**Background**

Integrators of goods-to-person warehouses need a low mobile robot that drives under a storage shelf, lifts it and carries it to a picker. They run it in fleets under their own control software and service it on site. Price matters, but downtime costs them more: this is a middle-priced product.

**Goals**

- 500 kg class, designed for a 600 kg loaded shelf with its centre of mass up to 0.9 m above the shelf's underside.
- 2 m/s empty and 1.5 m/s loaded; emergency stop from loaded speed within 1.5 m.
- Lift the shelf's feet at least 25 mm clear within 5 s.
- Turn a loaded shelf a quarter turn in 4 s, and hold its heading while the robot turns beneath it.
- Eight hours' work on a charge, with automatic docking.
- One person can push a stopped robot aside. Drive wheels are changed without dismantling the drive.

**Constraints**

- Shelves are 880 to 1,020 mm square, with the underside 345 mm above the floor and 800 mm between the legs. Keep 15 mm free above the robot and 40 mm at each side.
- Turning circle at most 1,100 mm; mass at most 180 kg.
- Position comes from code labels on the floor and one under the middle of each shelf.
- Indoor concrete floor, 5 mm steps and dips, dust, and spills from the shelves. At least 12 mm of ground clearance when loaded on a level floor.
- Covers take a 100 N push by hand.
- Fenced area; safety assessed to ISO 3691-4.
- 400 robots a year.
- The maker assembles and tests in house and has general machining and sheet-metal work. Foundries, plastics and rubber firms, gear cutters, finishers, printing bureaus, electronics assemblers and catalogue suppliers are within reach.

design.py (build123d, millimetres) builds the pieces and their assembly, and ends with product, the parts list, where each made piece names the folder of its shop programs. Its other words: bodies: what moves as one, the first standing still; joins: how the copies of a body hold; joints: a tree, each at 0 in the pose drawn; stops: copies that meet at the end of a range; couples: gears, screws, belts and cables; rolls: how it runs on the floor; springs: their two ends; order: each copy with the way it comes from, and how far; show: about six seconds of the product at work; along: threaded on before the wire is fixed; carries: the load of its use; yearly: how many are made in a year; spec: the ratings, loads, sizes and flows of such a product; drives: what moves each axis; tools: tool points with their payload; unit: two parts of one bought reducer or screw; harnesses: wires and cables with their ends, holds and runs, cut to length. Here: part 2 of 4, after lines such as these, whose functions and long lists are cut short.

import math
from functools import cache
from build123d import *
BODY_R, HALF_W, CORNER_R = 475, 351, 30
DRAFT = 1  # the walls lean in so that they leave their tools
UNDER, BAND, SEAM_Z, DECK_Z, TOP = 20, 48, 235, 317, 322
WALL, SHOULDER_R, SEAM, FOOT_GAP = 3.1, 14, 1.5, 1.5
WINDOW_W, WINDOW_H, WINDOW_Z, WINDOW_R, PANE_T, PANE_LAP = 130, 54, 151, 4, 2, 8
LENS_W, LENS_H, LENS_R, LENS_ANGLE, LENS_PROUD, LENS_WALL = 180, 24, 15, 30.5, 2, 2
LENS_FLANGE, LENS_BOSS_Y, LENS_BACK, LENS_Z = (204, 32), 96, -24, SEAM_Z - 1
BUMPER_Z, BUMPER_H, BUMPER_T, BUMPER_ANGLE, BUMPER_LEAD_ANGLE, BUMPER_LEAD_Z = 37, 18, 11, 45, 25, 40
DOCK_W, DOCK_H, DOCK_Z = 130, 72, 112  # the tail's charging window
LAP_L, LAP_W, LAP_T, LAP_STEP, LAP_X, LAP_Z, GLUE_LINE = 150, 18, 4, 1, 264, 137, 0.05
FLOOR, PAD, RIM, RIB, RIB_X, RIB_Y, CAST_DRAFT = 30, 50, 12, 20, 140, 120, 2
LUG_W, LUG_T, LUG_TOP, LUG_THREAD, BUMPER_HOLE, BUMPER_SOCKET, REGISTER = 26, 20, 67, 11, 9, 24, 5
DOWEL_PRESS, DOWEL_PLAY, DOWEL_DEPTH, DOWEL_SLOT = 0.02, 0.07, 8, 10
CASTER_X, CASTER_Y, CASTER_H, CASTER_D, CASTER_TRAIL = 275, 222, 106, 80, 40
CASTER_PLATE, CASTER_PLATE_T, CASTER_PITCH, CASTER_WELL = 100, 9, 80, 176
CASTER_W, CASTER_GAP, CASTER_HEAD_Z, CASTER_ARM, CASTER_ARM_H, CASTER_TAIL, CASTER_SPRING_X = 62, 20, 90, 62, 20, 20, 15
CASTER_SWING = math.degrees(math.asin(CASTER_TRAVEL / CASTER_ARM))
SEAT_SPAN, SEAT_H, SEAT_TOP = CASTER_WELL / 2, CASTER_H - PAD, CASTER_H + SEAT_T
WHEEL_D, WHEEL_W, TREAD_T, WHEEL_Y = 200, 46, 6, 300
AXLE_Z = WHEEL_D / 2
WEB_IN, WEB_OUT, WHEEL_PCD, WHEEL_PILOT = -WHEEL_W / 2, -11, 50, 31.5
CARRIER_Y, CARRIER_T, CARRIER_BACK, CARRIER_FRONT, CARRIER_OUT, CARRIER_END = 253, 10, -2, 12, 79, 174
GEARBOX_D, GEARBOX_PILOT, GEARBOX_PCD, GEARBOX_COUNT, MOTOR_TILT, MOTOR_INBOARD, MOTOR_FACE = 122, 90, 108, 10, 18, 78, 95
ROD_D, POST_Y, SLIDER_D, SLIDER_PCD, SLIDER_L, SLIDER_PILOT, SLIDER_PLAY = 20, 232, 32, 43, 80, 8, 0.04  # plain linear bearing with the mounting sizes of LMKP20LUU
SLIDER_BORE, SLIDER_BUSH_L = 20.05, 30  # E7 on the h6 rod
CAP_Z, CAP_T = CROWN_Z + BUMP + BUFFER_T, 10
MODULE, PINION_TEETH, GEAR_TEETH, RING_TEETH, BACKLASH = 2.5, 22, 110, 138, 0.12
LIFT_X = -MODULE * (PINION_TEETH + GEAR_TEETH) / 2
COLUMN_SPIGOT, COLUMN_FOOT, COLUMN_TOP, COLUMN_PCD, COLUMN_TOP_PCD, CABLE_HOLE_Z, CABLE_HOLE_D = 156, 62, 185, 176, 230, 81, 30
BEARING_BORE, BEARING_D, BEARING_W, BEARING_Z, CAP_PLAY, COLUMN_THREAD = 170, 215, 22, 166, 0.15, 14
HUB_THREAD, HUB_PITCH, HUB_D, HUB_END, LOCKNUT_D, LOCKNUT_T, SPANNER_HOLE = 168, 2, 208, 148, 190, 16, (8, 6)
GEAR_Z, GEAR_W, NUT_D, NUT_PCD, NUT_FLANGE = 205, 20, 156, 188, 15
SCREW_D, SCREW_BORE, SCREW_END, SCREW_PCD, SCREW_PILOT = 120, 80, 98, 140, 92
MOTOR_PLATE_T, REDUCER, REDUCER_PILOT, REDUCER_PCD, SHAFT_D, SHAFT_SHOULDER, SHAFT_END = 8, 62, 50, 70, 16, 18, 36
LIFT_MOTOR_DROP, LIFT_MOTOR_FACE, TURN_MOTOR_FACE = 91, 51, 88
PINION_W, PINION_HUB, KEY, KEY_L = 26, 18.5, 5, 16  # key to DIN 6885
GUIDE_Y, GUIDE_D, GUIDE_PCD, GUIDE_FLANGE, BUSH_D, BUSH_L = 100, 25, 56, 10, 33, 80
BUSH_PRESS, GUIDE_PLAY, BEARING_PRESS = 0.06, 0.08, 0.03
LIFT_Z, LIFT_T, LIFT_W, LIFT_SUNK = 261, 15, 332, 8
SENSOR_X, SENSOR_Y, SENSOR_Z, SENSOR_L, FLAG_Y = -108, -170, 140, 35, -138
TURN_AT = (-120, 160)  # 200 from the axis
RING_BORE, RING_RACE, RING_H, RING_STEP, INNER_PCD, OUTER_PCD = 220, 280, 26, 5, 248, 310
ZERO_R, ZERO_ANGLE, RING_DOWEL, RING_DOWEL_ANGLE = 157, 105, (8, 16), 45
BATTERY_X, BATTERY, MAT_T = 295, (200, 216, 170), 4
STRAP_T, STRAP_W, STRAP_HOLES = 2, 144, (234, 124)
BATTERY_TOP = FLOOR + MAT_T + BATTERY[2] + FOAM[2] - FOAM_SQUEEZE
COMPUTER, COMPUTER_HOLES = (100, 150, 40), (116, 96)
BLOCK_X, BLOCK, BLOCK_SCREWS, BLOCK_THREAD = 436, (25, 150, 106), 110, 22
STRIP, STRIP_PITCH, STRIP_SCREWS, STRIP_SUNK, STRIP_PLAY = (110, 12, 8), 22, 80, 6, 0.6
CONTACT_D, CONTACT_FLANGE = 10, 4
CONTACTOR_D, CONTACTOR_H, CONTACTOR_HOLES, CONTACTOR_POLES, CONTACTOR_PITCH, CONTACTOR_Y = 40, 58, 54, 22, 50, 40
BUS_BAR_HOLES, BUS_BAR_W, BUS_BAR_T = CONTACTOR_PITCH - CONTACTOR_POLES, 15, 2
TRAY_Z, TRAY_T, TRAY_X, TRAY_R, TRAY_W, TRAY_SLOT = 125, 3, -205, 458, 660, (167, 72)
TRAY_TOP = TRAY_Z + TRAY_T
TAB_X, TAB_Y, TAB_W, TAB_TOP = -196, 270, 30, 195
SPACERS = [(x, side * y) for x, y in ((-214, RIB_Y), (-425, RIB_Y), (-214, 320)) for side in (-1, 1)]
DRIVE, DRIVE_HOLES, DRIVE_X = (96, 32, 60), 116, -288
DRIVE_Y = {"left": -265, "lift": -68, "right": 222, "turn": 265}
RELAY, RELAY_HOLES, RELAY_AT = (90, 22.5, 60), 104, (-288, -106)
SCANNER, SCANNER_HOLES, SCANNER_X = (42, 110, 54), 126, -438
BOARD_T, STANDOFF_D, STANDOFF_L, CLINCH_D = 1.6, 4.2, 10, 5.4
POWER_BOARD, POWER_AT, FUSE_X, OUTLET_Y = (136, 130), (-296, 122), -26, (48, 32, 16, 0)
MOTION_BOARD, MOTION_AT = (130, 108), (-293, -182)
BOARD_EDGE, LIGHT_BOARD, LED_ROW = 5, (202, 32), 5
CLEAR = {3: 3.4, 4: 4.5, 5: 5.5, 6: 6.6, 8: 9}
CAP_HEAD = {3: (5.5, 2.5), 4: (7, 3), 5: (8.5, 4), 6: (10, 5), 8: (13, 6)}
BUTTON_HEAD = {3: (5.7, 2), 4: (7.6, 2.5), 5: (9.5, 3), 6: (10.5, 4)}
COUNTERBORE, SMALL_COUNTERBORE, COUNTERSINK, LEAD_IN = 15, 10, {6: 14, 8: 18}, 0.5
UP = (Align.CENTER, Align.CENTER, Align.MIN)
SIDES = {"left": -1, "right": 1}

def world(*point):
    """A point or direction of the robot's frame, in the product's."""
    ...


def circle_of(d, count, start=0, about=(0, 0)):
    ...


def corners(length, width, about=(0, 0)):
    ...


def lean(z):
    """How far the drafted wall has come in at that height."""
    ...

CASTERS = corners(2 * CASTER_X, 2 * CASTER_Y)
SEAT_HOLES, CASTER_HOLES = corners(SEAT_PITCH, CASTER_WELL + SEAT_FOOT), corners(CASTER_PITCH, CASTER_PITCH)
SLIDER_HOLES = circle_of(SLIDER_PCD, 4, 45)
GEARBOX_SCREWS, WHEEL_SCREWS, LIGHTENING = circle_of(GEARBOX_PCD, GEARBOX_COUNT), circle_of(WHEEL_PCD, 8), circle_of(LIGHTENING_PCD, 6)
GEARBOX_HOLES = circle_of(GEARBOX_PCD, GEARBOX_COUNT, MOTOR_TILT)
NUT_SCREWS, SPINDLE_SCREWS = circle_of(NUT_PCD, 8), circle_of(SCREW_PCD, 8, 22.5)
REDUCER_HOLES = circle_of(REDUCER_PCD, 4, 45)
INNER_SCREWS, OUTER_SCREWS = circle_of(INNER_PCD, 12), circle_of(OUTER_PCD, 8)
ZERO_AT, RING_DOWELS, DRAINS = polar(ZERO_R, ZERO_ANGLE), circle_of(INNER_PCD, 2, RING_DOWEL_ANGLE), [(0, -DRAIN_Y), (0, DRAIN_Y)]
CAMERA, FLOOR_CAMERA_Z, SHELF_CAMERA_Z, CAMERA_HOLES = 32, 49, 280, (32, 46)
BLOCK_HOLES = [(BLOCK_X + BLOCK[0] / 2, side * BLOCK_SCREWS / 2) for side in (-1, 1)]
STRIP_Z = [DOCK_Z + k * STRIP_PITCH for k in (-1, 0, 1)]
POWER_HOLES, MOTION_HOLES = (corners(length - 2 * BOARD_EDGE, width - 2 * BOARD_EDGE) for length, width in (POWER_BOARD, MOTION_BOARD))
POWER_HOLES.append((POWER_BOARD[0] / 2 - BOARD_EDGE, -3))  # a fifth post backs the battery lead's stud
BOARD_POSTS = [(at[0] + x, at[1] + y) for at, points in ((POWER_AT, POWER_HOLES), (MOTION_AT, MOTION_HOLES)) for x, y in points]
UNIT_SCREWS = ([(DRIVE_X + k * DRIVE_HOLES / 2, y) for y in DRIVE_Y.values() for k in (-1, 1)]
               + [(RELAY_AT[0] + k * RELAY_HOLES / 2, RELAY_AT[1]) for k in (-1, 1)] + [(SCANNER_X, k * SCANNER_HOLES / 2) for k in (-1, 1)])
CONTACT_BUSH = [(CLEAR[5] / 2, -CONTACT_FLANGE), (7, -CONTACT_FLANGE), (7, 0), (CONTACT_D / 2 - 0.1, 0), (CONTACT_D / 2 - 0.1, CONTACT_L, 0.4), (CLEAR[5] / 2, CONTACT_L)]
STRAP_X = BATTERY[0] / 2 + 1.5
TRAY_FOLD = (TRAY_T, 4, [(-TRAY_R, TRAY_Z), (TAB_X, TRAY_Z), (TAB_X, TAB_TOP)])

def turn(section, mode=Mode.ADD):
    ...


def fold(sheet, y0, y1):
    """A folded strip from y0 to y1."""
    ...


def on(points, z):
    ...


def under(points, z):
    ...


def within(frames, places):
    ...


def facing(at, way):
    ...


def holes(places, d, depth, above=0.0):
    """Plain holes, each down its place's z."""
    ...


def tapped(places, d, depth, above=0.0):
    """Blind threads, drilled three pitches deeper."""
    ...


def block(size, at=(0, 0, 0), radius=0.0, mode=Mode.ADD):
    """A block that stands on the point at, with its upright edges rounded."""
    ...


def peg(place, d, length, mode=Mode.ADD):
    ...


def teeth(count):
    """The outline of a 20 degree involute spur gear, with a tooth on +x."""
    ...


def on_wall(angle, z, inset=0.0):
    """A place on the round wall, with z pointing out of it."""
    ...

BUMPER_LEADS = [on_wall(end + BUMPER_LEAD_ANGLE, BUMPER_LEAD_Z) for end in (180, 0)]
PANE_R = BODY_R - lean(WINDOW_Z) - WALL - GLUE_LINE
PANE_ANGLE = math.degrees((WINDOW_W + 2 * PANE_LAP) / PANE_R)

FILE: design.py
def tray_blank():
    with BuildPart() as tray:
        fold(TRAY_FOLD, -TRAY_W / 2, TRAY_W / 2)
        with BuildSketch() as outline:
            Circle(TRAY_R - 1)
            with Locations((TRAY_X, 0)):
                Rectangle(TRAY_R, TRAY_W, align=(Align.MAX, Align.CENTER), mode=Mode.INTERSECT)
                Rectangle(2 * TRAY_SLOT[0], TRAY_SLOT[1], mode=Mode.SUBTRACT)  # the lift motor stands through here
            fillet(outline.vertices(), 5)
            with Locations((TRAY_X, TAB_Y)):  # this tab holds the fixed end of the turn motor's loop
                Rectangle(30, TAB_W)
        extrude(amount=TAB_TOP, mode=Mode.INTERSECT)
        holes(on(SPACERS, TRAY_TOP), CLEAR[6], TRAY_T)
    return tray.part


def make_electronics_tray():
    with BuildPart() as tray:
        add(tray_blank())
        holes(on(BOARD_POSTS, TRAY_TOP), STANDOFF_D, TRAY_T)
        holes(on(UNIT_SCREWS, TRAY_TOP), CLINCH_D, TRAY_T)
    return tray.part


STRIP_HOLES = [(side * STRIP_SCREWS / 2, z - PAD) for z in STRIP_Z for side in (-1, 1)]
BLOCK_THREADS = [facing((y, 0, BLOCK[0] / 2), (0, -1, 0)) for _, y in BLOCK_HOLES]


def make_charging_block():
    with BuildPart() as insulator:  # y is up, z points out of the tail
        Box(BLOCK[1], BLOCK[2], BLOCK[0], align=(Align.CENTER, Align.MIN, Align.MIN))
        with BuildSketch(Plane.XY.offset(BLOCK[0])):
            with Locations(*[(0, z - PAD) for z in STRIP_Z]):
                SlotOverall(STRIP[0] + STRIP_PLAY, STRIP[1] + STRIP_PLAY)
        extrude(amount=-STRIP_SUNK, mode=Mode.SUBTRACT)
        holes(under(STRIP_HOLES, 0), CONTACT_D, BLOCK[0])
        tapped(BLOCK_THREADS, 8, BLOCK_THREAD)
    return insulator.part


def make_charging_strip():
    with BuildPart() as strip:
        with BuildSketch():
            SlotOverall(*STRIP[:2])
        extrude(amount=STRIP[2])
        holes(under([(-STRIP_SCREWS / 2, 0), (STRIP_SCREWS / 2, 0)], 0), 5, STRIP[2])
    return strip.part


def make_contact_bush():
    with BuildPart() as bush:  # it carries the current through the block, so that the screw clamps only metal
        turn(CONTACT_BUSH)
    return bush.part


def make_bus_bar():
    with BuildPart() as bar:
        block((BUS_BAR_HOLES + BUS_BAR_W, BUS_BAR_W, BUS_BAR_T), radius=3)
        holes(under(circle_of(BUS_BAR_HOLES, 2), 0), CLEAR[6], BUS_BAR_T)
    return bar.part


def board(size, points):
    with BuildPart() as laminate:
        block((*size, BOARD_T))
        holes(under(points, 0), 3.2, BOARD_T)
    return laminate.part


def make_power_board():
    with BuildPart() as laminate:
        add(board(POWER_BOARD, POWER_HOLES))
        holes(under([(FUSE_X, y) for y in OUTLET_Y], 0), 2.4, BOARD_T)  # the fuse holders' pegs
    return laminate.part


def make_motion_board():
    return board(MOTION_BOARD, MOTION_HOLES)


def make_light_board():
    return board(LIGHT_BOARD, [(-LENS_BOSS_Y, LED_ROW), (LENS_BOSS_Y, LED_ROW)])


# Bought units have their outsides, mounting faces and moving parts; their gears, balls, tracks, seals and windings are left out

CASTER_PIVOT, CASTER_AXLE = (Pos(x, 0, CASTER_D / 2) * Rot(90, 0, 0) for x in (CASTER_TRAIL - CASTER_ARM, CASTER_TRAIL))
CASTER_SPRING_Z, CASTER_WEB = (CASTER_D + CASTER_ARM_H) / 2, CASTER_GAP - 0.4


def swivel_head(play):
    z = CASTER_H - CASTER_PLATE_T - 0.05 + play
    return [(0, CASTER_HEAD_Z), (33, CASTER_HEAD_Z, 1), (33, z), (20 + play, z), (20 + play, z + 3 - 2 * play), (24 + play, z + 3 - 2 * play), (24 + play, z + 6), (0, z + 6)]


def make_caster_plate():
    with BuildPart() as plate:
        block((CASTER_PLATE, CASTER_PLATE, CASTER_PLATE_T), (0, 0, CASTER_H - CASTER_PLATE_T), 8)
        turn(swivel_head(0.05), Mode.SUBTRACT)
        holes(on(CASTER_HOLES, CASTER_H), CLEAR[8], CASTER_PLATE_T)
    return plate.part


def make_caster_fork():
    x = CASTER_PIVOT.position.X
    sill = CASTER_D / 2 + Vector(-CASTER_TAIL, -CASTER_ARM_H / 2).rotate(Axis.Z, CASTER_SWING).Y
    with BuildPart() as fork:  # the arm's tail swings between the two edges of a window
        block((CASTER_TAIL + 12, CASTER_WEB, CASTER_HEAD_Z + 10 - sill), (x + 5 - CASTER_TAIL / 2, 0, sill - 6), 2)
        block((3 * CASTER_TAIL, 10.2, CASTER_SPRING_Z - sill), (x, 0, sill), mode=Mode.SUBTRACT)
        block((24, 10.2, 4), (x, 0, CASTER_SPRING_Z), mode=Mode.SUBTRACT)
        peg(CASTER_PIVOT * Pos(0, 0, -6), 9, 12)
        turn(swivel_head(0))
    return fork.part


def make_caster_arm():
    x, z = CASTER_PIVOT.position.X, CASTER_SPRING_Z - CASTER_ARM_H
    with BuildPart() as arm:
        block((2 * CASTER_TAIL, 10, CASTER_ARM_H), (x, 0, z))
        block((CASTER_ARM - 4, CASTER_WEB, CASTER_ARM_H), (x + CASTER_ARM / 2 + 14, 0, z), 2)
        holes([CASTER_PIVOT], 9.1, CASTER_GAP, CASTER_GAP)
        holes([CASTER_AXLE], 12.1, CASTER_GAP, CASTER_GAP)
    return arm.part


def make_caster_spring():
    with BuildPart() as spring:
        block((30, CASTER_GAP - 3, CASTER_HEAD_Z - CASTER_SPRING_Z), radius=4)
    return spring.part


def make_caster_wheel():
    r, outer, inner = CASTER_D / 2, CASTER_W / 2, CASTER_GAP / 2
    with BuildPart() as twin:
        turn([(0, -outer), (r, -outer, 3), (r, -inner, 2), (6, -inner), (6, inner), (r, inner, 2), (r, outer, 3), (0, outer)])
        holes(on([(0, 0)], outer) + under([(0, 0)], -outer), CASTER_D - 20, 2)
    return twin.part


def servo_motor(size, length, cap, box_at):
    """A servo motor's case: flange on z = 0, encoder cap at the far end, cable box on +x."""
    with BuildPart() as motor:
        with BuildSketch() as section:
            Rectangle(size, size)
            chamfer(section.vertices(), size / 6)
        extrude(amount=-length)
        block((size, size, 10), (0, 0, -10), 6)
        turn([(0, -length - cap), (size / 2 - 4, -length - cap, 3), (size / 2 - 4, -length), (0, -length)])
        block((16, 26, 24), (size / 2 + 8, 0, -box_at - 12))
        turn([(0, 0), (7.05, 0), (7.05, -14.9), (size / 4 + 0.5, -14.9), (size / 4 + 0.5, -75.1), (7.05, -75.1), (7.05, -86), (0, -86)], Mode.SUBTRACT)
    return motor.part


def servo_rotor(size, reach):
    with BuildPart() as rotor:
        turn([(0, -85), (7, -85), (7, -75), (size / 4, -75), (size / 4, -15), (7, -15), (7, reach, 1), (0, reach)])
    return rotor.part


WHEEL_BOX, LIFT_BOX, TURN_BOX = 130, 110, 22  # cable boxes, from the motors' flanges
FLANGE_Z = WHEEL_Y + WEB_IN - CARRIER_Y


def make_wheel_motor():
    with BuildPart() as motor:
        block((10, 86, 48), (0, 0, -182))  # the stirrup latches the brake open when the battery is flat; a hand reaches it with the tail off
        block((10, 80, 48), (0, 0, -179), mode=Mode.SUBTRACT)
        add(servo_motor(80, 145, 25, WHEEL_BOX))
    return motor.part


def make_wheel_rotor():
    return servo_rotor(80, MOTOR_FACE - 16)


def make_lift_motor():
    return servo_motor(60, 126, 22, LIFT_BOX)


def make_turn_motor():
    return servo_motor(60, 102, 16, TURN_BOX)


def make_small_rotor():
    return servo_rotor(60, LIFT_MOTOR_FACE - 11)


def make_wheel_gearbox():
    with BuildPart() as case:
        turn([(0, -MOTOR_INBOARD - 42), (45, -MOTOR_INBOARD - 42, 5), (45, -36), (47, -36), (47, -10), (GEARBOX_D / 2, -10, 1), (GEARBOX_D / 2, 0), (GEARBOX_PILOT / 2 - 0.02, 0), (GEARBOX_PILOT / 2 - 0.02, 22, 1), (0, 22)])
        with BuildSketch(Plane.YZ.offset(16)):
            with Locations((0, -MOTOR_INBOARD)):
                RectangleRounded(76, 76, 12)
        extrude(amount=MOTOR_FACE - 30)
        with BuildSketch(Plane.YZ.offset(MOTOR_FACE)):
            with Locations((0, -MOTOR_INBOARD)):
                RectangleRounded(80, 80, 6)
        extrude(amount=-14)
        turn([(0, 22), (31.55, 22), (31.55, 10.05), (36, 10.05), (36, -0.05), (15.05, -0.05), (15.05, -101), (0, -101)], Mode.SUBTRACT)
        holes([facing((MOTOR_FACE, 0, -MOTOR_INBOARD), (1, 0, 0))], 16, MOTOR_FACE)
        holes(on(GEARBOX_HOLES, 0), 6, 10)
    return case.part


def make_wheel_flange():
    with BuildPart() as output:
        turn([(0, -100), (15, -100), (15, 0), (35, 0), (35, 10), (31.5, 10), (31.5, FLANGE_Z, 0.5), (WHEEL_PILOT / 2, FLANGE_Z, 0.8), (WHEEL_PILOT / 2, FLANGE_Z - 6), (0, FLANGE_Z - 6)])
        holes(on(WHEEL_SCREWS, FLANGE_Z), 6, 15)
    return output.part


def reducer_case(length):
    """The output end that both small reducers share."""
    block((REDUCER, REDUCER, 14), (0, 0, -14), 4)
    turn([(0, -length), (30, -length), (30, 0), (REDUCER_PILOT / 2 - 0.02, 0), (REDUCER_PILOT / 2 - 0.02, 5, 0.5), (0, 5)])
    holes(on(REDUCER_HOLES, 0), 5, 11)


def reducer_bore(depth):
    turn([(0, 5), (10.05, 5), (10.05, -14.95), (21, -14.95), (21, -35.05), (10.05, -35.05), (10.05, -depth), (0, -depth)], Mode.SUBTRACT)


def make_lift_reducer():
    with BuildPart() as case:
        reducer_case(LIFT_MOTOR_DROP)
        block((LIFT_MOTOR_FACE + REDUCER / 2, REDUCER, REDUCER), ((LIFT_MOTOR_FACE - REDUCER / 2) / 2, 0, -LIFT_MOTOR_DROP - REDUCER / 2), 1)
        reducer_bore(LIFT_MOTOR_DROP + 16)
        holes([facing((LIFT_MOTOR_FACE, 0, -LIFT_MOTOR_DROP), (1, 0, 0))], 16, LIFT_MOTOR_FACE)
    return case.part


def make_turn_reducer():
    with BuildPart() as case:
        reducer_case(TURN_MOTOR_FACE)
        block((REDUCER, REDUCER, 36), (0, 0, -TURN_MOTOR_FACE), 4)
        reducer_bore(TURN_MOTOR_FACE)
    return case.part


KEY_Z = (SHAFT_SHOULDER + SHAFT_END) / 2


def key_outline():
    with BuildSketch(Plane.YZ.offset(SHAFT_D / 2 - 3)) as outline:
        with Locations((0, KEY_Z)):
            SlotOverall(KEY_L, KEY, rotation=90)
    return outline.sketch


def reducer_shaft(depth):
    with BuildPart() as shaft:
        turn([(0, -depth), (10, -depth, 1), (10, -35), (20, -35), (20, -15), (10, -15), (10, SHAFT_SHOULDER), (SHAFT_D / 2, SHAFT_SHOULDER), (SHAFT_D / 2, SHAFT_END, 0.5), (0, SHAFT_END)])
        extrude(key_outline(), KEY, mode=Mode.SUBTRACT)
        holes([Pos(0, 0, SHAFT_END)], 6, 14)
    return shaft.part


def make_lift_shaft():
    return reducer_shaft(LIFT_MOTOR_DROP + 15)


def make_turn_shaft():
    with BuildPart() as shaft:
        add(reducer_shaft(TURN_MOTOR_FACE - 20))
        holes(under([(0, 0)], 20 - TURN_MOTOR_FACE), 15, 21)  # the sun runs inside the planet carrier
    return shaft.part


def make_key():
    with BuildPart() as key:
        extrude(key_outline(), KEY)
    return key.part


def make_linear_bearing():
    with BuildPart() as bearing:  # its two bronze bushes take the wheel's torque and side force as a couple
        block((42, 42, 8), (0, 0, -8), 5)
        r, foot = (SLIDER_D - SLIDER_PLAY) / 2, SLIDER_PILOT - SLIDER_L
        turn([(0, foot), (r, foot, 0.5), (r, SLIDER_PILOT, 0.5), (0, SLIDER_PILOT)])
        Hole(SLIDER_BORE / 2)
        peg(Pos(0, 0, foot + SLIDER_BUSH_L), ROD_D + 2, SLIDER_L - 2 * SLIDER_BUSH_L, Mode.SUBTRACT)
        holes(on(SLIDER_HOLES, 0), CLEAR[5], 8)
    return bearing.part


def make_guide_bush():
    with BuildPart() as bush:
        turn([(GUIDE_D / 2, 0, 0.5), ((BUSH_D + BUSH_PRESS) / 2, 0, 1), ((BUSH_D + BUSH_PRESS) / 2, BUSH_L), (GUIDE_D / 2, BUSH_L, 0.5)])
    return bush.part


def bearing_ring(inner, outer):
    with BuildPart() as race:
        turn([(inner, 0, 1), (outer, 0, 1), (outer, BEARING_W, 1), (inner, BEARING_W, 1)])
    return race.part


def make_bearing_inner_ring():
    return bearing_ring(BEARING_BORE / 2, (BEARING_BORE + BEARING_D) / 4 - 0.03)


def make_bearing_outer_ring():
    return bearing_ring((BEARING_BORE + BEARING_D) / 4 + 0.03, BEARING_D / 2)


def make_ball_nut():
    with BuildPart() as nut:  # with the four-point bearing it takes the shelf's tilting moment; the guides keep the plate from turning
        turn([(SCREW_D / 2 + 0.05, -65), (NUT_D / 2 - 0.03, -65, 1), (NUT_D / 2 - 0.03, 0), (HUB_D / 2, 0), (HUB_D / 2, NUT_FLANGE, 1), (SCREW_D / 2 + 0.05, NUT_FLANGE, 1)])
        holes(on(NUT_SCREWS, NUT_FLANGE), CLEAR[8], NUT_FLANGE)
    return nut.part


def make_ball_screw():
    with BuildPart() as spindle:  # hollow, for the shelf camera
        turn([(SCREW_BORE / 2, SCREW_END - LIFT_Z, 1), (SCREW_D / 2, SCREW_END - LIFT_Z, 1), (SCREW_D / 2, -14), (80, -14, 1), (80, 0), (SCREW_PILOT / 2 - 0.02, 0), (SCREW_PILOT / 2 - 0.02, 5, 0.5), (SCREW_BORE / 2, 5, 1)])
        holes(on(SPINDLE_SCREWS, 0), 8, 14)
    return spindle.part


def make_slewing_inner_ring():
    with BuildPart() as race:
        r, z = RING_RACE / 2 - 0.05, (RING_H + RING_STEP) / 2
        turn([(RING_BORE / 2, 0, 1), (r, 0, 1), (r, z - 4), (r + 4, z), (r, z + 4), (r, RING_H), (RING_BORE / 2, RING_H, 1)])
        holes(on(INNER_SCREWS, RING_H), CLEAR[8], RING_H)
        holes(on(INNER_SCREWS, RING_H), COUNTERBORE, 9)
        holes(under(RING_DOWELS, 0), RING_DOWEL[0] - DOWEL_PRESS, DOWEL_DEPTH)
    return race.part


def make_slewing_outer_ring():
    with BuildPart() as race:
        r, z = RING_RACE / 2 + 0.05, (RING_H - RING_STEP) / 2
        extrude(teeth(RING_TEETH), RING_H, dir=(0, 0, 1))
        turn([(0, 0), (r, 0), (r, z - 4), (r + 4, z), (r, z + 4), (r, RING_H), (0, RING_H)], Mode.SUBTRACT)
        holes(on(OUTER_SCREWS, RING_H), 8, 18)
        holes(under([ZERO_AT], 0), 14, 6)  # the zero sensor finds this hollow
    return race.part


def code_camera(gland):
    """A code reader that looks along +z through its ring light."""
    with BuildPart() as camera:
        block((CAMERA, CAMERA, 40), (0, 0, -52), 2)
        turn([(0, -12), (28, -12), (28, 0, 1), (12, 0), (10, -4), (8, -4), (8, -1), (0, -1)])
        holes(on(circle_of(40, 12), 0), 5, 1)
        holes([facing((-CAMERA / 2, 0, -h), (-1, 0, 0)) for h in CAMERA_HOLES], 4, 7)
        peg(gland, 9, 4)
    return camera.part


def make_floor_camera():
    return code_camera(facing((CAMERA / 2, 0, -26), (1, 0, 0)))


def make_shelf_camera():
    return code_camera(facing((0, 0, -52), (0, 0, -1)))


def make_proximity_sensor():
    with BuildPart() as sensor:
        turn([(0, -SENSOR_L), (6, -SENSOR_L, 1), (6, 0, 0.5), (0, 0)])
    return sensor.part


BATTERY_OUT, BATTERY_IN, BATTERY_PILOT, BATTERY_AUX = ((x, BATTERY[1] / 2 + 8, z) for x, z in ((45, 150), (70, 104), (82, 78), (5, 120)))


def make_battery():
    with BuildPart() as pack:
        block(BATTERY, radius=8)
        fillet(pack.edges().group_by(Axis.Z)[-1], 3)
        for side in (-1, 1):  # carrying handles
            block((110, 10, 24), (0, side * 86, BATTERY[2]), 3)
            block((90, 10, 17), (0, side * 86, BATTERY[2]), mode=Mode.SUBTRACT)
        for (x, y, z), (w, h) in ((BATTERY_OUT, (42, 22)), (BATTERY_IN, (42, 22)), (BATTERY_PILOT, (10, 8)), (BATTERY_AUX, (12, 10))):
            block((w, 8, h), (x, y - 4, z - h / 2))
    return pack.part


def flanged_case(size, flange, points, d):
    block(size, radius=2)
    block((*flange, 3), radius=2)
    holes(on(points, 3), CLEAR[d], 3)


# The servo drive's sockets: the middle of each mouth
DRIVE_SOCKETS = {"motor": (4, 0, 64), "encoder": (-20, 0, 64), "aux": (32, 0, 64), "bus": (-52, 0, 22), "can": (-52, 0, 46)}


def make_servo_drive():
    with BuildPart() as drive:
        flanged_case(DRIVE, (DRIVE_HOLES + 12, DRIVE[1]), [(-DRIVE_HOLES / 2, 0), (DRIVE_HOLES / 2, 0)], 4)
        with Locations((0, DRIVE[1] / 2, 6)):  # cooling fins
            with GridLocations(8, 0, 11, 1):
                Box(4, 10, DRIVE[2], align=UP, mode=Mode.SUBTRACT)
        for x, y, z in DRIVE_SOCKETS.values():
            if z > DRIVE[2]:
                block((22, 12, 4), (x, y, DRIVE[2]))
            else:
                block((4, 28, 11), (x + 2, y, z - 5.5))
    return drive.part


def make_safety_relay():
    with BuildPart() as relay:
        flanged_case(RELAY, (RELAY_HOLES + 12, RELAY[1]), [(-RELAY_HOLES / 2, 0), (RELAY_HOLES / 2, 0)], 4)
        block((46, 14, 4), (0, 0, RELAY[2]))
    return relay.part


CONTACTOR_TERMINALS = on(circle_of(CONTACTOR_POLES, 2), CONTACTOR_H)
COIL_SOCKET = (0, -CONTACTOR_D / 2 - 2, 36)


def make_contactor():
    with BuildPart() as contactor:
        turn([(0, 0), (CONTACTOR_D / 2, 0), (CONTACTOR_D / 2, CONTACTOR_H - 4, 2), (0, CONTACTOR_H - 4)])
        block((16, CONTACTOR_HOLES + 12, 3), radius=6)
        block((2, CONTACTOR_D - 6, 14), (0, 0, CONTACTOR_H - 4))  # barrier between the poles
        block((10, 6, 10), (0, COIL_SOCKET[1] + 3, COIL_SOCKET[2] - 5))
        for terminal in CONTACTOR_TERMINALS:
            peg(terminal * Pos(0, 0, -4), 12, 4)
        holes(CONTACTOR_TERMINALS, 5, 12)
        holes(on(circle_of(CONTACTOR_HOLES, 2, 90), 3), CLEAR[4], 3)
    return contactor.part


def make_obstacle_sensor():
    with BuildPart() as sensor:
        flanged_case(SCANNER, (20, SCANNER_HOLES + 12), [(0, -SCANNER_HOLES / 2), (0, SCANNER_HOLES / 2)], 4)
        holes([facing((-SCANNER[0] / 2, y, WINDOW_Z - TRAY_TOP), (-1, 0, 0)) for y in (-30, 0, 30)], 22, 2)
        holes([facing((-SCANNER[0] / 2, 48, WINDOW_Z - TRAY_TOP + z), (-1, 0, 0)) for z in (-12, -2)], 5, 1)
    return sensor.part


def make_computer():
    with BuildPart() as computer:
        flanged_case(COMPUTER, (COMPUTER_HOLES[0] + 10, COMPUTER_HOLES[1] + 14), corners(*COMPUTER_HOLES), 3)
        with Locations((0, 0, COMPUTER[2])):
            with GridLocations(0, 8, 17, 1):
                Box(COMPUTER[0], 4, 12, mode=Mode.SUBTRACT)
        for side in (-1, 1):  # Wi-Fi aerials, clear of the load plate
            peg(facing((COMPUTER[0] / 2, side * 64, 22), (1, 0, 0)), 10, 75)
    return computer.part


def make_stop_button():
    with BuildPart() as button:
        turn([(0, -42), (10, -42), (10, -16), (11, -16), (11, 0), (15, 0), (15, 3), (20, 3), (20, 7), (16, 13), (0, 14)])
        fillet(button.edges().filter_by(GeomType.CIRCLE).filter_by_position(Axis.Z, 6, 13.5), 3)
    return button.part


def make_key_switch():
    with BuildPart() as switch:  # the key comes out in OFF and RUN
        turn([(0, -30), (8.5, -30), (8.5, -16), (9.5, -16), (9.5, 0), (12, 0), (12, 2.5, 1.5), (8, 2.5), (8, 1), (7, 1), (7, 3, 0.5), (0, 3)])
        block((1.6, 8, 6), (0, 0, -3), mode=Mode.SUBTRACT)
    return switch.part


def make_bumper():
    with BuildPart() as strip:
        for start, sweep, swell in ((-BUMPER_ANGLE, 2 * BUMPER_ANGLE, 0), (-BUMPER_ANGLE - 0.5, 4, 1), (BUMPER_ANGLE - 3.5, 4, 1)):  # the edge and its end caps
            low, high, tip = BUMPER_Z - BUMPER_H / 2 - swell, BUMPER_Z + BUMPER_H / 2 + swell, BODY_R + BUMPER_T + swell
            with BuildSketch(Plane.XZ.rotated((0, 0, start))) as section:
                Polygon((BODY_R - lean(low), low), (tip, low), (tip, high), (BODY_R - lean(high), high), align=None)
                fillet(section.vertices().group_by(Axis.X)[-1], 7)
            revolve(axis=Axis.Z, revolution_arc=sweep)
        peg(on_wall(BUMPER_LEAD_ANGLE, BUMPER_LEAD_Z) * Pos(0, 0, -BUMPER_SOCKET), 8, BUMPER_SOCKET + 2)  # M8 socket
    return strip.part


def make_grommet():
    r = CABLE_HOLE_D / 2
    with BuildPart() as grommet:
        turn([(r - 3, 2, 1), (r + 2, 2), (r + 2, 0), (r, 0), (r, -9.5), (r + 1.5, -9.5), (r - 0.5, -12), (r - 3, -12, 1)])
    return grommet.part


def make_clinch_nut():
    with BuildPart() as piece:
        turn([(2, -0.9), (CLINCH_D / 2, -0.9), (CLINCH_D / 2, 0), (3.95, 0), (3.95, 2), (2, 2)])
    return piece.part


def dowel(d, length):
    with BuildPart() as pin:
        turn([(0, 0), (d / 2, 0, 0.6), (d / 2, length, 0.6), (0, length)])
    return pin.part


def make_tie_mount():
    with BuildPart() as mount:
        block((16, 16, 1.5), radius=2)
        block((12, 5, 3.5), (0, 0, 1.5))
        block((6, 5, 2), (0, 0, 1.5), mode=Mode.SUBTRACT)
    return mount.part


def hexagon(flats, z, height, mode=Mode.ADD):
    with BuildSketch(Plane.XY.offset(z)) as outline:
        RegularPolygon(flats / 2, 6, major_radius=False)
    extrude(outline.sketch, height, mode=mode)


def make_tray_spacer():
    with BuildPart() as spacer:
        hexagon(10, 0, TRAY_Z - PAD)
        turn([(0, -10), (3, -10, 0.6), (3, 0), (0, 0)])
        holes([Pos(0, 0, TRAY_Z - PAD)], 6, 14)
    return spacer.part


@cache
def nut(d, flats, height):
    with BuildPart() as piece:
        hexagon(flats, 0, height)
        Hole(d / 2)
    return piece.part


@cache
def cap_screw(d, length):
    head, key = CAP_HEAD[d]
    with BuildPart() as screw:
        turn([(0, -length), (d / 2, -length, 0.1 * d), (d / 2, 0), (head / 2, 0), (head / 2, d, 0.08 * d), (0, d)])
        hexagon(key, 0.45 * d, d, Mode.SUBTRACT)
    return screw.part


@cache
def button_screw(d, length):
    head, key = BUTTON_HEAD[d]
    with BuildPart() as screw:
        with BuildSketch(Plane.XZ):
            with BuildLine():
                Polyline((0.2 * head, 0.55 * d), (0, 0.55 * d), (0, -length), (0.4 * d, -length), (d / 2, 0.1 * d - length), (d / 2, 0), (head / 2, 0), (head / 2, 0.08 * d))
                RadiusArc((head / 2, 0.08 * d), (0.2 * head, 0.55 * d), -0.7 * head)
            make_face()
        revolve()
        hexagon(key, 0.15 * d, d, Mode.SUBTRACT)
    return screw.part


@cache
def countersunk_screw(d, length):
    with BuildPart() as screw:
        turn([(0, -length), (d / 2, -length, 0.1 * d), (d / 2, -0.62 * d), (1.12 * d, 0), (0, 0)])
        hexagon(CAP_HEAD[d][1] - 1, -0.44 * d, d, Mode.SUBTRACT)
    return screw.part


def set_screw(d, length):
    with BuildPart() as screw:
        turn([(0, -length), (d / 2, -length, 0.1 * d), (d / 2, 0), (0, 0)])
        hexagon(d / 2, -d / 2, d, Mode.SUBTRACT)
    return screw.part


def tapping_screw(d, length):
    with BuildPart() as screw:
        turn([(0, -length), (d / 2, -length, 0.8), (d / 2, 0), (2.8, 0), (2.8, 2.2, 0.8), (0, 2.2)])
        for size in ((3, 0.7, 1.4), (0.7, 3, 1.4)):
            block(size, (0, 0, 0.8), mode=Mode.SUBTRACT)
    return screw.part


# Where the sub-assemblies stand
TILT = Vector(1, 0, 0).rotate(Axis.Y, -MOTOR_TILT)
SEATS = [Pos(x, y, PAD) * Rot(0, 0, 180 * (y < 0)) for x, y in CASTERS]
BUS_BAR_AT = Pos(CASTER_X, CASTER_Y + CONTACTOR_Y, SEAT_TOP + CONTACTOR_H)
CONTACTORS = within([BUS_BAR_AT], on(circle_of(CONTACTOR_PITCH, 2), -CONTACTOR_H))
POLES = [contactor * terminal for contactor, terminal in zip(CONTACTORS, CONTACTOR_TERMINALS)]
CARRIERS = [Plane((0, side * CARRIER_Y, AXLE_Z), (-side, 0, 0), (0, side, 0)).location for side in SIDES.values()]
GEARBOXES = [Plane((0, side * CARRIER_Y, AXLE_Z), TILT, (0, side, 0)).location for side in SIDES.values()]
WHEEL_MOTORS = [Plane(Vector(0, side * (CARRIER_Y - MOTOR_INBOARD), AXLE_Z) + TILT * MOTOR_FACE, TILT.rotate(Axis.Y, -90), -TILT).location for side in SIDES.values()]
WHEELS = within(GEARBOXES, [Pos(0, 0, WHEEL_Y - CARRIER_Y)])

TOP_PLATES = [Pos(0, side * WHEEL_Y, CAP_Z + CAP_T / 2) * Rot(90 - 90 * side, 0, 0) for side in SIDES.values()]
LIFT_REDUCER, TURN_REDUCER = Pos(LIFT_X, 0, COLUMN_TOP) * Rot(0, 0, 180), Pos(*TURN_AT, LIFT_Z) * Rot(0, 0, 180)
LIFT_MOTOR = Plane((LIFT_X - LIFT_MOTOR_FACE, 0, COLUMN_TOP - LIFT_MOTOR_DROP), (0, 0, 1), (1, 0, 0)).location
TURN_MOTOR = TURN_REDUCER * Pos(0, 0, -TURN_MOTOR_FACE)
TURN_BEARING = math.degrees(math.atan2(TURN_AT[1], TURN_AT[0]))
SHAFTS = [LIFT_REDUCER * Rot(0, 0, 180 / PINION_TEETH), TURN_REDUCER * Rot(0, 0, 180 / PINION_TEETH + TURN_BEARING * (1 + RING_TEETH / PINION_TEETH))]
FLOOR_CAMERA_AT, SHELF_CAMERA_AT = Pos(0, 0, FLOOR_CAMERA_Z) * Rot(180, 0, 0), Pos(0, 0, SHELF_CAMERA_Z)
ZERO_SENSOR = Pos(*ZERO_AT, LIFT_Z + LIFT_T + RING_STEP - 1.5)
BATTERY_AT, COMPUTER_AT = Pos(BATTERY_X, 0, FLOOR + MAT_T), Pos(BATTERY_X, 0, BATTERY_TOP + STANDOFF_L)
BLOCK_AT = Plane((BLOCK_X, 0, PAD), (0, 1, 0), (1, 0, 0)).location
DRIVES = {name: Pos(DRIVE_X, y, TRAY_TOP) for name, y in DRIVE_Y.items()}
LENSES = [Rot(0, 0, end + k * LENS_ANGLE) * Pos(BODY_R - lean(LENS_Z), 0, LENS_Z) for end in (180, 0) for k in (-1, 1)]
LIGHT_BOARDS = within(LENSES, [Plane((LENS_BACK - BOARD_T, 0, -LENS_H / 2 - LED_ROW), (0, 1, 0), (1, 0, 0)).location])
PANE_AT = on_wall(180, WINDOW_Z, WALL + GLUE_LINE) * Rot(180, 0, 90) * Pos(0, 0, PANE_R) * Rot(0, PANE_ANGLE / 2, 0) * Pos(0, 0, -PANE_R)
POSTS = [Pos(x, 0, 0) * Rot(0, 0, math.copysign(90, y)) for x, y in CASTERS]
LAPS = [Rot(0, 0, 90 * side) * Pos(HALF_W - lean(LAP_Z) - WALL - GLUE_LINE, -side * end * LAP_X, LAP_Z) * Rot(0, -90 - DRAFT, 180 * (side == end))
        for end in (-1, 1) for side in SIDES.values()]
BOARD_Z = TRAY_Z + STANDOFF_L

# Wiring
# BAT, 51.2 V, 50 A slow fuse in the battery, 16 mm2: through the DC contactors K1 and K2 in series it becomes BUS, which the power board shares out to the four drives.
# Rated: wheels 17 A each (25 A fuses), lift or turntable 10 A (15 A fuses), 44 A in all. Peak: a wheel's 90 N m at 1.5 m/s takes 31 A for a second. The AWG12 silicone branches bear 38 A.
# CHARGE, 45 A, 16 mm2: the outer strips to the battery's charge port, which stays dead until the dock signals on the middle strip.
# AUX, 51.2 V, 5 A fuse in the battery: it feeds the precharge and two 40 W converters, and stays on in a stop or when a drive's fuse blows.
# +24V, 34 W: motion board, computer, safety relay, contactor coils, sensors and lights; the cameras take 5 V by USB. LOGIC, 24 V, 38 W: the drives' controls, encoders and brakes.
# Each motor, brake and absolute encoder hangs on its own drive, and so does the turntable's zero sensor. The lift's end sensors and the obstacle sensor go to the motion board.
# CAN runs in one line from the computer through the motion board and the drives, terminated in the computer and the turn drive.
# Stop button and both bumpers lie in series in both channels of the safety relay. Its four outputs are STO1 and STO2 of every drive, COIL1 and COIL2; when they drop, all four brakes close.
# Key switch: OFF shuts all the battery's outlets. PUSH leaves the safety relay dead and opens the wheel brakes, so that the robot can be rolled off an obstacle. RUN feeds the relay.
# RESET, sprung, sends +24 V through the mirror contacts of K1 and K2 to the relay's S34: only a hand re-arms it, and never with a welded contactor.
LINK_PINS = ["+24V", "GND", "ON", "COIL1", "COIL2", "K2_LOW", "BUS_SENSE", "BAT_SENSE", "RESET", "S34"]
CONTROL_PINS = ["AUX", "ON", "COIL1", "GND", "RESET", "COIL2", "K2_LOW", "S34"]
CAN_PINS, LIGHT_PINS, SCANNER_PINS, COMPUTER_PINS = ["CANH", "CANL", "STO1", "GND", "STO2"], ["+24V", "LIGHT"], ["+24V", "GND", "NEAR", "FAR"], ["+24V", "GND", "CANH", "CANL"]
FRONT_BUMPER_PINS, REAR_BUMPER_PINS = ["STOP1", "EDGE1", "STOP2", "EDGE2"], ["EDGE1", "S12", "EDGE2", "S22"]
MOTION_PINS = {"J1": LINK_PINS + CAN_PINS + ["PUSH"] + LIGHT_PINS * 2 + SCANNER_PINS, "J2": COMPUTER_PINS + LIGHT_PINS * 2 + REAR_BUMPER_PINS,
               "J3": ["RUN", "GND", "S11", "S12", "S21", "S22", "S34", "COIL1", "COIL2", "STO1", "STO2"], "J4": ["S11", "STOP1", "S21", "STOP2", "ON", "GND", "+24V", "PUSH", "RUN", "RESET"],
               "J5": ["+24V", "GND", "LOW"], "J6": ["+24V", "GND", "HIGH"], "J8": FRONT_BUMPER_PINS}
MOTION_PLUGS = {"J1": (-54, -14), "J2": (58, -26), "J3": (26, 47), "J4": (-26, 47), "J5": (58, 4), "J6": (58, 22), "J8": (-58, 24)}
POWER_PLUGS = {"J1": (56, 42), "J7": (56, 12), "J8": (28, 8), **{f"J{k}": (-52, y) for k, y in enumerate(OUTLET_Y, 2)}, "J6": (-56, -39)}
DRIVE_COPY = {name: f"Servo drive-{k}" for k, name in enumerate(DRIVES, 1)}
ABOVE, BELOW, AHEAD, BEHIND, LEFT, RIGHT = (0, 0, 1), (0, 0, -1), (-1, 0, 0), (1, 0, 0), (0, -1, 0), (0, 1, 0)
OUTER_LANE, BUS_LANE, SIGNAL_LANE = 281, -384, -404


def seat(host, at, normal, along):
    return host, Plane(at, along, normal).location


TIE_MOUNTS = {
    **{f"{name} {lane} {i}": seat(f"Top plate-{k}", (x, side * y, CAP_Z + CAP_T), ABOVE, AHEAD) for k, (name, side) in enumerate(SIDES.items(), 1)
       for lane, y, xs in (("inner", POST_Y, (45, -70)), ("outer", OUTER_LANE, (120, 0, -120))) for i, x in enumerate(xs, 1)},
    "feed": seat("Electronics tray-1", (TRAY_X - 9, 238, TRAY_TOP), ABOVE, LEFT),
    **{f"bus {i}": seat("Electronics tray-1", (BUS_LANE, y, TRAY_TOP), ABOVE, LEFT) for i, y in enumerate((55, -15, -100, -185), 1)},
    **{f"signal {i}": seat("Electronics tray-1", (SIGNAL_LANE, y, TRAY_TOP), ABOVE, RIGHT) for i, y in enumerate((-125, 20, 165), 1)},
    "turn loop": seat("Electronics tray-1", (TAB_X, TAB_Y, 180), BEHIND, ABOVE),
    "turn motor": seat("Turn motor-1", (TURN_AT[0] - 30, TURN_AT[1], 118), AHEAD, BELOW),
    "zero": seat("Turn reducer-1", (TURN_AT[0], TURN_AT[1] + REDUCER / 2, 195), RIGHT, AHEAD),
    "mast": seat("Camera mast-1", (-CAMERA / 2, 0, 150), BEHIND, BELOW),
    **{f"camera {i}": seat("Battery strap-1", (BATTERY_X - STRAP_X - STRAP_T, y, 160), AHEAD, ABOVE) for i, y in enumerate((-20, 20), 1)},
    **{f"floor {i}": seat("Chassis-1", (RIB_X, y, BAND), ABOVE, BEHIND) for i, y in enumerate((-12, 12), 1)},
    "rear edge": seat("Battery-1", (BATTERY_X + 80, BATTERY[1] / 2, 85), RIGHT, (-0.6, 0, -0.8)),
    **{f"tail {i}": seat("Battery strap-1", (380, y, BATTERY_TOP + STRAP_T), ABOVE, RIGHT) for i, y in enumerate((-45, 45), 1)},
}


def ties(d, *names, **more):
    """Cable ties on these mounts, round a bundle d across."""
    return {name: {"tie": f"Tie mount-{list(TIE_MOUNTS).index(name) + 1}", "at": world((TIE_MOUNTS[name][1] * Pos(0, 0, 5.2 + d / 2)).position),
                   "along": world(Plane(TIE_MOUNTS[name][1]).x_dir), **more} for name in names}


def socket(copy, by, at, out, row=RIGHT, **more):
    return {"on": copy, "by": by, "at": world(at), "out": world(out), "row": world(row), **more}


def on_drive(name, port, by):
    """Like plugs carry a label with their drive's name."""
    upright = DRIVE_SOCKETS[port][2] > DRIVE[2]
    return socket(DRIVE_COPY[name], by, (DRIVES[name] * Pos(DRIVE_SOCKETS[port])).position, *((ABOVE, BEHIND) if upright else (AHEAD, RIGHT)), keyed="label")


def on_board(copy, ref, **more):
    return {"board": copy, "ref": ref, **more}


def run(*via, cover=None):
    way = [world(step) if isinstance(step, tuple) else step for step in via]
    return {"via": way, "cover": cover} if cover else way


def wires(nets, start, first, end, amps=0.1):
    """One wire a net, from the pin first onward to the other end's pins in their order."""
    colours = {"+24V": "red", "GND": "black", "CANH": "yellow", "CANL": "green", "LIGHT": "blue"}
    return [[net, f"{start}.{first + k}", f"{end}.{k + 1}", f"AWG{22 if amps > 1 and net in ('+24V', 'GND') else 24} {colours.get(net, 'white')}", amps if net in ("+24V", "GND", "RUN") else 0.1]
            for k, net in enumerate(nets)]


def pair(net, start, end, amps):
    return [["GND", f"{start}.1", f"{end}.1", "AWG12 black silicone", amps], [net, f"{start}.2", f"{end}.2", "AWG12 red silicone", amps]]


def bumper_cable(nets, first):
    return {"kind": "4x0.25 sensor cable", "d": 4, "from": "board", "to": "bumper",
            "cores": [[net, str(first + k), str(k + 1), colour, 0.1] for k, (net, colour) in enumerate(zip(nets, ("brown", "white", "blue", "black")))]}


def motor_leads(power, signals, size, amps):
    cores = [("5V", "red"), ("0V", "black"), ("CLOCK+", "green"), ("CLOCK-", "yellow"), ("DATA+", "grey"), ("DATA-", "pink"), ("BRAKE+", "brown"), ("BRAKE-", "blue")]
    return {"wires": [[phase, f"{power}.{k}", f"phases.{k}", f"{size} {colour} silicone", amps] for k, (phase, colour) in enumerate(zip("UVW", ("brown", "black", "grey")), 1)],
            "cables": [{"kind": f"{len(cores)}x0.14 screened robot cable", "d": 5, "from": signals, "to": "encoder",
                        "cores": [[net, str(k + 3 * (power == signals)), str(k), colour, 0.3] for k, (net, colour) in enumerate(cores, 1)]}]}


def wheel_harness(k, name, side):
    motor, y, (near, far) = WHEEL_MOTORS[k], DRIVE_Y[name], (f"{name} inner {i}" for i in (1, 2))
    return {"name": f"{name.capitalize()} wheel motor", "after": "Tray screw-1",
            "ends": {"motor": socket(f"Wheel motor-{k + 1}", "lead", (motor * Pos(56, 0, -WHEEL_BOX)).position, Plane(motor).x_dir, pitch=1),
                     "phases": on_drive(name, "motor", "MR60"), "encoder": on_drive(name, "encoder", "Micro-Fit 2x4")},
            "holds": ties(10.2, near, far),
            "runs": [run("motor", 205, (150, side * 195, 258), near, 116, far, cover="braid"),
                     run(far, 252, (-150, side * POST_Y - 5, 257), (-245, y - 3, 245), "phases", cover="braid"),
                     run(far, 290, (-150, side * POST_Y + 5, 264), (-265, y + 3, 258), "encoder")],
            **motor_leads("motor", "motor", "2.5 mm2", 20)}


def camera_harness(k, name, at, out, way, more_ties):
    y = 40 * k - 60
    return {"name": name, "after": "Mast screw-1",
            "ends": {"camera": socket(f"{name}-1", "M8 4", at, out, keyed="label"), "usb": socket("Computer-1", "USB-A", (COMPUTER_AT * Pos(-COMPUTER[0] / 2, y, 18)).position, AHEAD, after=f"Board screw-{len(BOARD_POSTS) + 1}")},
            "holds": {**more_ties, **ties(4, f"floor {k}"), **ties(4, f"camera {k}", after="Strap screw-1")},
            "runs": [run("camera", *way, (105, y / 5, CABLE_HOLE_Z - 8), f"floor {k}", 140, (182, y, 85), f"camera {k}", 105, (193, y, 226), "usb")],
            "cables": [{"kind": "USB cable", "d": 4, "from": "camera", "to": "usb", "amps": 0.4}]}


TURN_LEADS = motor_leads("motor", "motor", "1.5 mm2", 11)
harnesses = [
    {"name": "Battery lead", "after": "Tray screw-1",
     "ends": {"battery": socket("Battery-1", "SB50", (BATTERY_AT * Pos(BATTERY_OUT)).position, RIGHT, BEHIND, keyed="blue housing"),
              "aux": socket("Battery-1", "Micro-Fit 2", (BATTERY_AT * Pos(BATTERY_AUX)).position, RIGHT, BEHIND),
              **{f"pole {k}": socket(f"Pole screw-{k}", "ring M5", pole.position, out, ABOVE) for k, (pole, out) in enumerate(zip(POLES, ((0.8, -0.6, 0), AHEAD)), 1)},
              **{f"coil {k}": socket(f"Contactor-{k}", "Micro-Fit 2x2", (place * Pos(COIL_SOCKET)).position, LEFT, BEHIND, keyed="label") for k, place in enumerate(CONTACTORS, 1)},
              **{name: on_board("Power board-1", ref, by="ring M5", out=world(out)) for name, ref, out in (("plus", "J1", (0.3, 1, 0)), ("minus", "J7", (0.7, 0.7, 0)))},
              "control": on_board("Power board-1", "J8")},
     "holds": {**ties(15.5, "right outer 1", "right outer 2", "right outer 3", "feed"), "fork": {"at": world(178, 275, 252), "along": world(-0.9, 0.1, 0.4)},
               "coils": {"at": world(285, 205, 205), "along": world(ABOVE)}},
     "runs": [run("battery", 120, (345, 215, 182), "pole 1"), run("battery", 255, (325, 215, 210), (250, 265, 228), "fork"), run("pole 2", 100, (203, 266, 205), "fork"),
              run("aux", 105, "coils"), run("coil 1", 70, "coils"), run("coil 2", 80, (272, 226, 175), "coils"), run("coils", 150, (250, 245, 240), "fork", cover="sleeve"),
              run("fork", 61, "right outer 1", 121, "right outer 2", 121, "right outer 3", 230, (-185, 305, 232), (-212, 305, 170), "feed", cover="braid"),
              run("feed", 68, "plus"), run("feed", 108, (-212, 170, 146), "minus"), run("feed", 170, (-225, 190, 178), (-255, 150, 190), "control", cover="sleeve")],
     "wires": [["GND", "battery.1", "minus.1", "16 mm2 black silicone", 45], ["BAT", "battery.2", "pole 1.1", "16 mm2 red silicone", 44], ["BUS", "pole 2.1", "plus.1", "16 mm2 red silicone", 44],
               ["AUX", "control.1", "aux.1", "AWG20 red", 2], ["ON", "control.2", "aux.2", "AWG24 white", 0.1], ["MIRROR", "coil 1.4", "coil 2.4", "AWG24 white", 0.1],
               *wires(CONTROL_PINS[2:5], "control", 3, "coil 1"), *wires(CONTROL_PINS[5:], "control", 6, "coil 2")]},
    {"name": "Charge lead", "after": "Strap screw-1",
     "ends": {"battery": socket("Battery-1", "SB50", (BATTERY_AT * Pos(BATTERY_IN)).position, RIGHT, BEHIND, keyed="green housing"),
              "pilot": socket("Battery-1", "JST XH 2", (BATTERY_AT * Pos(BATTERY_PILOT)).position, RIGHT, BEHIND, keyed="label"),
              **{f"strip {k}": socket(f"Strip screw-{2 * k}", "ring M5", (BLOCK_X - CONTACT_FLANGE, STRIP_SCREWS / 2, z), RIGHT, AHEAD, after="Strip screw-1") for k, z in enumerate(STRIP_Z, 1)}},
     "holds": {"fork": {"at": world(424, 130, DOCK_Z), "along": world(LEFT)}},
     "runs": [run("battery", 125, (396, 182, 126), "fork", cover="braid"), run("pilot", 85, (400, 152, DOCK_Z - 8), "fork"), run("fork", 86, "strip 1"), run("fork", 85, "strip 2"), run("fork", 86, "strip 3")],
     "wires": [["CHARGE-", "battery.1", "strip 1.1", "16 mm2 black silicone", 45], ["PILOT", "pilot.1", "strip 2.1", "AWG22 white", 0.1], ["CHARGE+", "battery.2", "strip 3.1", "16 mm2 red silicone", 45]]},
    {"name": "Right wheel supply", "after": "Tray screw-1", "ends": {"board": on_board("Power board-1", "J2", keyed="label"), "drive": on_drive("right", "bus", "XT60")},
     "runs": [run("board", 120, (-362, 182, 182), (-380, 205, 152), "drive")], "wires": pair("RIGHT", "board", "drive", 17)},
    {"name": "Turn supply", "after": "Tray screw-1", "ends": {"board": on_board("Power board-1", "J3", keyed="label"), "drive": on_drive("turn", "bus", "XT60")},
     "runs": [run("board", 200, (-370, 160, 182), (-392, 200, 140), (-382, 250, 140), "drive")], "wires": pair("TURN", "board", "drive", 10)},
    {"name": "Left supply", "after": "Tray screw-1",
     "ends": {"out 1": on_board("Power board-1", "J4", keyed="label"), "out 2": on_board("Power board-1", "J5", keyed="label"), "wheel": on_drive("left", "bus", "XT60"), "lift": on_drive("lift", "bus", "XT60")},
     "holds": {**ties(11, "bus 1", "bus 2"), **ties(9.2, "bus 3", "bus 4")},
     "runs": [run("out 1", 150, (-372, 132, 190), (-386, 100, 145), "bus 1"), run("out 2", 125, (-362, 110, 182), (-378, 88, 148), "bus 1"),
              run("bus 1", 71, "bus 2", 86, "bus 3", 86, "bus 4", 100, (-380, -245, 140), "wheel"), run("bus 2", 75, (-380, -52, 144), "lift")],
     "wires": pair("LEFT", "out 1", "wheel", 17) + pair("LIFT", "out 2", "lift", 10)},
    *[wheel_harness(k, name, side) for k, (name, side) in enumerate(SIDES.items())],
    {"name": "Lift motor", "after": "Tray screw-1",
     "ends": {"power": socket("Lift motor-1", "lead", (LIFT_MOTOR * Pos(46, 0, 6 - LIFT_BOX)).position, ABOVE), "signals": socket("Lift motor-1", "lead", (LIFT_MOTOR * Pos(46, 0, -6 - LIFT_BOX)).position, ABOVE, pitch=0.5),
              "phases": on_drive("lift", "motor", "MR60"), "encoder": on_drive("lift", "encoder", "Micro-Fit 2x4")},
     "runs": [run("power", 185, (-316, -4, 205), (-300, -36, 240), "phases", cover="braid"), run("signals", 210, (-334, 4, 205), (-322, -32, 248), "encoder")],
     **motor_leads("power", "signals", "1.5 mm2", 11)},
    {"name": "Turn motor", "after": "Tray screw-1",
     "ends": {"motor": socket("Turn motor-1", "lead", (TURN_MOTOR * Pos(39.7, 0, -TURN_BOX - 12)).position, BELOW, pitch=1),
              "sensor": socket("Proximity sensor-3", "lead", (ZERO_SENSOR * Pos(0, 0, -SENSOR_L)).position, BELOW, pitch=1.5),
              "phases": on_drive("turn", "motor", "MR60"), "encoder": on_drive("turn", "encoder", "Micro-Fit 2x4"), "home": on_drive("turn", "aux", "JST XH 3")},
     "holds": {**ties(9.4, "turn motor", "turn loop"), **ties(3, "zero")},
     "runs": [run("motor", 21, "turn motor"), run("sensor", 125, (-50, 172, 222), (-80, 196, 200), "zero", 125, (-160, 192, 180), (-172, 170, 145), "turn motor", cover="sleeve"),
              run("turn motor", 260, (-164, 175, 74), (-168, 215, 60), (-178, 256, 80), "turn loop", cover="braid"),
              run("turn loop", 170, (-205, 268, 232), (-262, 265, 238), "phases"), run("turn loop", 230, (-205, 272, 245), (-280, 268, 254), "encoder"), run("turn loop", 110, (-222, 266, 218), "home")],
     "wires": TURN_LEADS["wires"] + wires(["+24V", "GND", "ZERO"], "sensor", 1, "home"), "cables": TURN_LEADS["cables"]},
    {"name": "Front", "after": "Tray screw-1",
     "ends": {"board": on_board("Motion board-1", "J1"), "link": on_board("Power board-1", "J6"), "right light": on_board("Light board-1", "J1"), "left light": on_board("Light board-2", "J1"),
              "scanner": socket("Obstacle sensor-1", "JST PH 4", (SCANNER_X + SCANNER[0] / 2, -35, TRAY_TOP + 44), BEHIND),
              **{name: on_drive(name, "can", "pluggable 3.81 7") for name in DRIVES}},
     "holds": {**ties(9, "signal 1"), **ties(8, "signal 2"), **ties(5.4, "signal 3"), "fork": {"at": world(-385, -196, 187), "along": world(AHEAD)}},
     "runs": [run("board", 60, "fork", 105, (-412, -178, 155), "signal 1", 146, "signal 2", 146, "signal 3", cover="braid"),
              run("fork", 105, (-398, -222, 178), (-378, -256, 171), "left", cover="twisted"), run("board", 140, (-335, -190, 195), (-345, -205, 220), "left light"),
              run("signal 1", 105, (-390, -85, 162), "lift", cover="twisted"), run("signal 1", 125, (-402, -80, 160), (-392, -45, 170), "scanner"), run("signal 2", 135, (-395, 55, 165), (-365, 74, 178), "link"),
              run("signal 3", 115, (-396, 208, 165), "right", cover="twisted"), run("right", 75, (-372, 244, 172), "turn", cover="twisted"), run("signal 3", 180, (-402, 200, 180), (-352, 200, 212), "right light")],
     "wires": [*wires(LINK_PINS, "board", 1, "link", 1.5), *wires(CAN_PINS, "board", 11, "left"), *wires(CAN_PINS, "left", 1, "lift"), *wires(CAN_PINS, "lift", 1, "right"), *wires(CAN_PINS, "right", 1, "turn"),
               *[["LOGIC", start, f"{name}.6", "AWG22 red", 0.8] for start, name in (("link.11", "right"), ("right.6", "turn"), ("link.12", "lift"), ("lift.6", "left"))],
               *[["PUSH", start, f"{name}.7", "AWG24 white", 0.1] for start, name in (("board.16", "left"), ("left.7", "right"))],
               *wires(LIGHT_PINS, "board", 17, "left light"), *wires(LIGHT_PINS, "board", 19, "right light"), *wires(SCANNER_PINS, "board", 21, "scanner")]},
    {"name": "Front bumper", "after": "Tray screw-1",
     "ends": {"board": on_board("Motion board-1", "J8"), "bumper": socket("Bumper-1", "M8 4", (BUMPER_LEADS[0] * Pos(0, 0, -BUMPER_SOCKET)).position, -Plane(BUMPER_LEADS[0]).z_dir, ABOVE)},
     "runs": [run("board", 320, (-385, -165, 200), (-428, -182, 160), (-424, -182, 118), (-390, -168, 95), (-362, -162, 62), "bumper")], "cables": [bumper_cable(FRONT_BUMPER_PINS, 1)]},
    {"name": "Rear", "after": "Tray screw-1",
     "ends": {"board": on_board("Motion board-1", "J2"), "left light": on_board("Light board-3", "J1"), "right light": on_board("Light board-4", "J1"),
              "computer": socket("Computer-1", "pluggable 3.81 4", (COMPUTER_AT * Pos(20, -COMPUTER[1] / 2, 24)).position, LEFT, BEHIND),
              "bumper": socket("Bumper-2", "M8 4", (BUMPER_LEADS[1] * Pos(0, 0, -BUMPER_SOCKET)).position, -Plane(BUMPER_LEADS[1]).z_dir, ABOVE)},
     "holds": {**ties(6.4, "left outer 1", "left outer 2", "left outer 3"), **ties(4.7, "tail 1", "tail 2", "rear edge"), "fork": {"at": world(290, -225, 245), "along": world(0.8, 0.6, 0)}},
     "runs": [run("board", 205, (-228, -215, 180), (-180, -272, 232), "left outer 3", 121, "left outer 2", 121, "left outer 1",
                  185, "fork", 220, (372, -130, 222), "tail 1", 91, "tail 2", cover="braid"),
              run("fork", 150, (315, -150, 242), "computer", cover="twisted"), run("fork", 135, (335, -190, 225), "left light"),
              run("tail 2", 205, (372, 130, 222), (350, 190, 228), "right light"), run("tail 2", 195, (404, 95, 200), (404, 112, 140), "rear edge", 105, (372, 124, 60), (360, 155, 46), "bumper")],
     "wires": [*wires(COMPUTER_PINS, "board", 1, "computer", 0.8), *wires(LIGHT_PINS, "board", 5, "left light"), *wires(LIGHT_PINS, "board", 7, "right light")],
     "cables": [bumper_cable(REAR_BUMPER_PINS, 9)]},
    {"name": "Safety relay", "after": "Tray screw-1",
     "ends": {"board": on_board("Motion board-1", "J3"), "relay": socket("Safety relay-1", "pluggable 3.81 11", (*RELAY_AT, TRAY_TOP + RELAY[2] + 4), ABOVE, BEHIND)},
     "runs": [run("board", 130, (-270, -140, 200), (-280, -124, 222), "relay")], "wires": wires(MOTION_PINS["J3"], "board", 1, "relay", 0.4)},
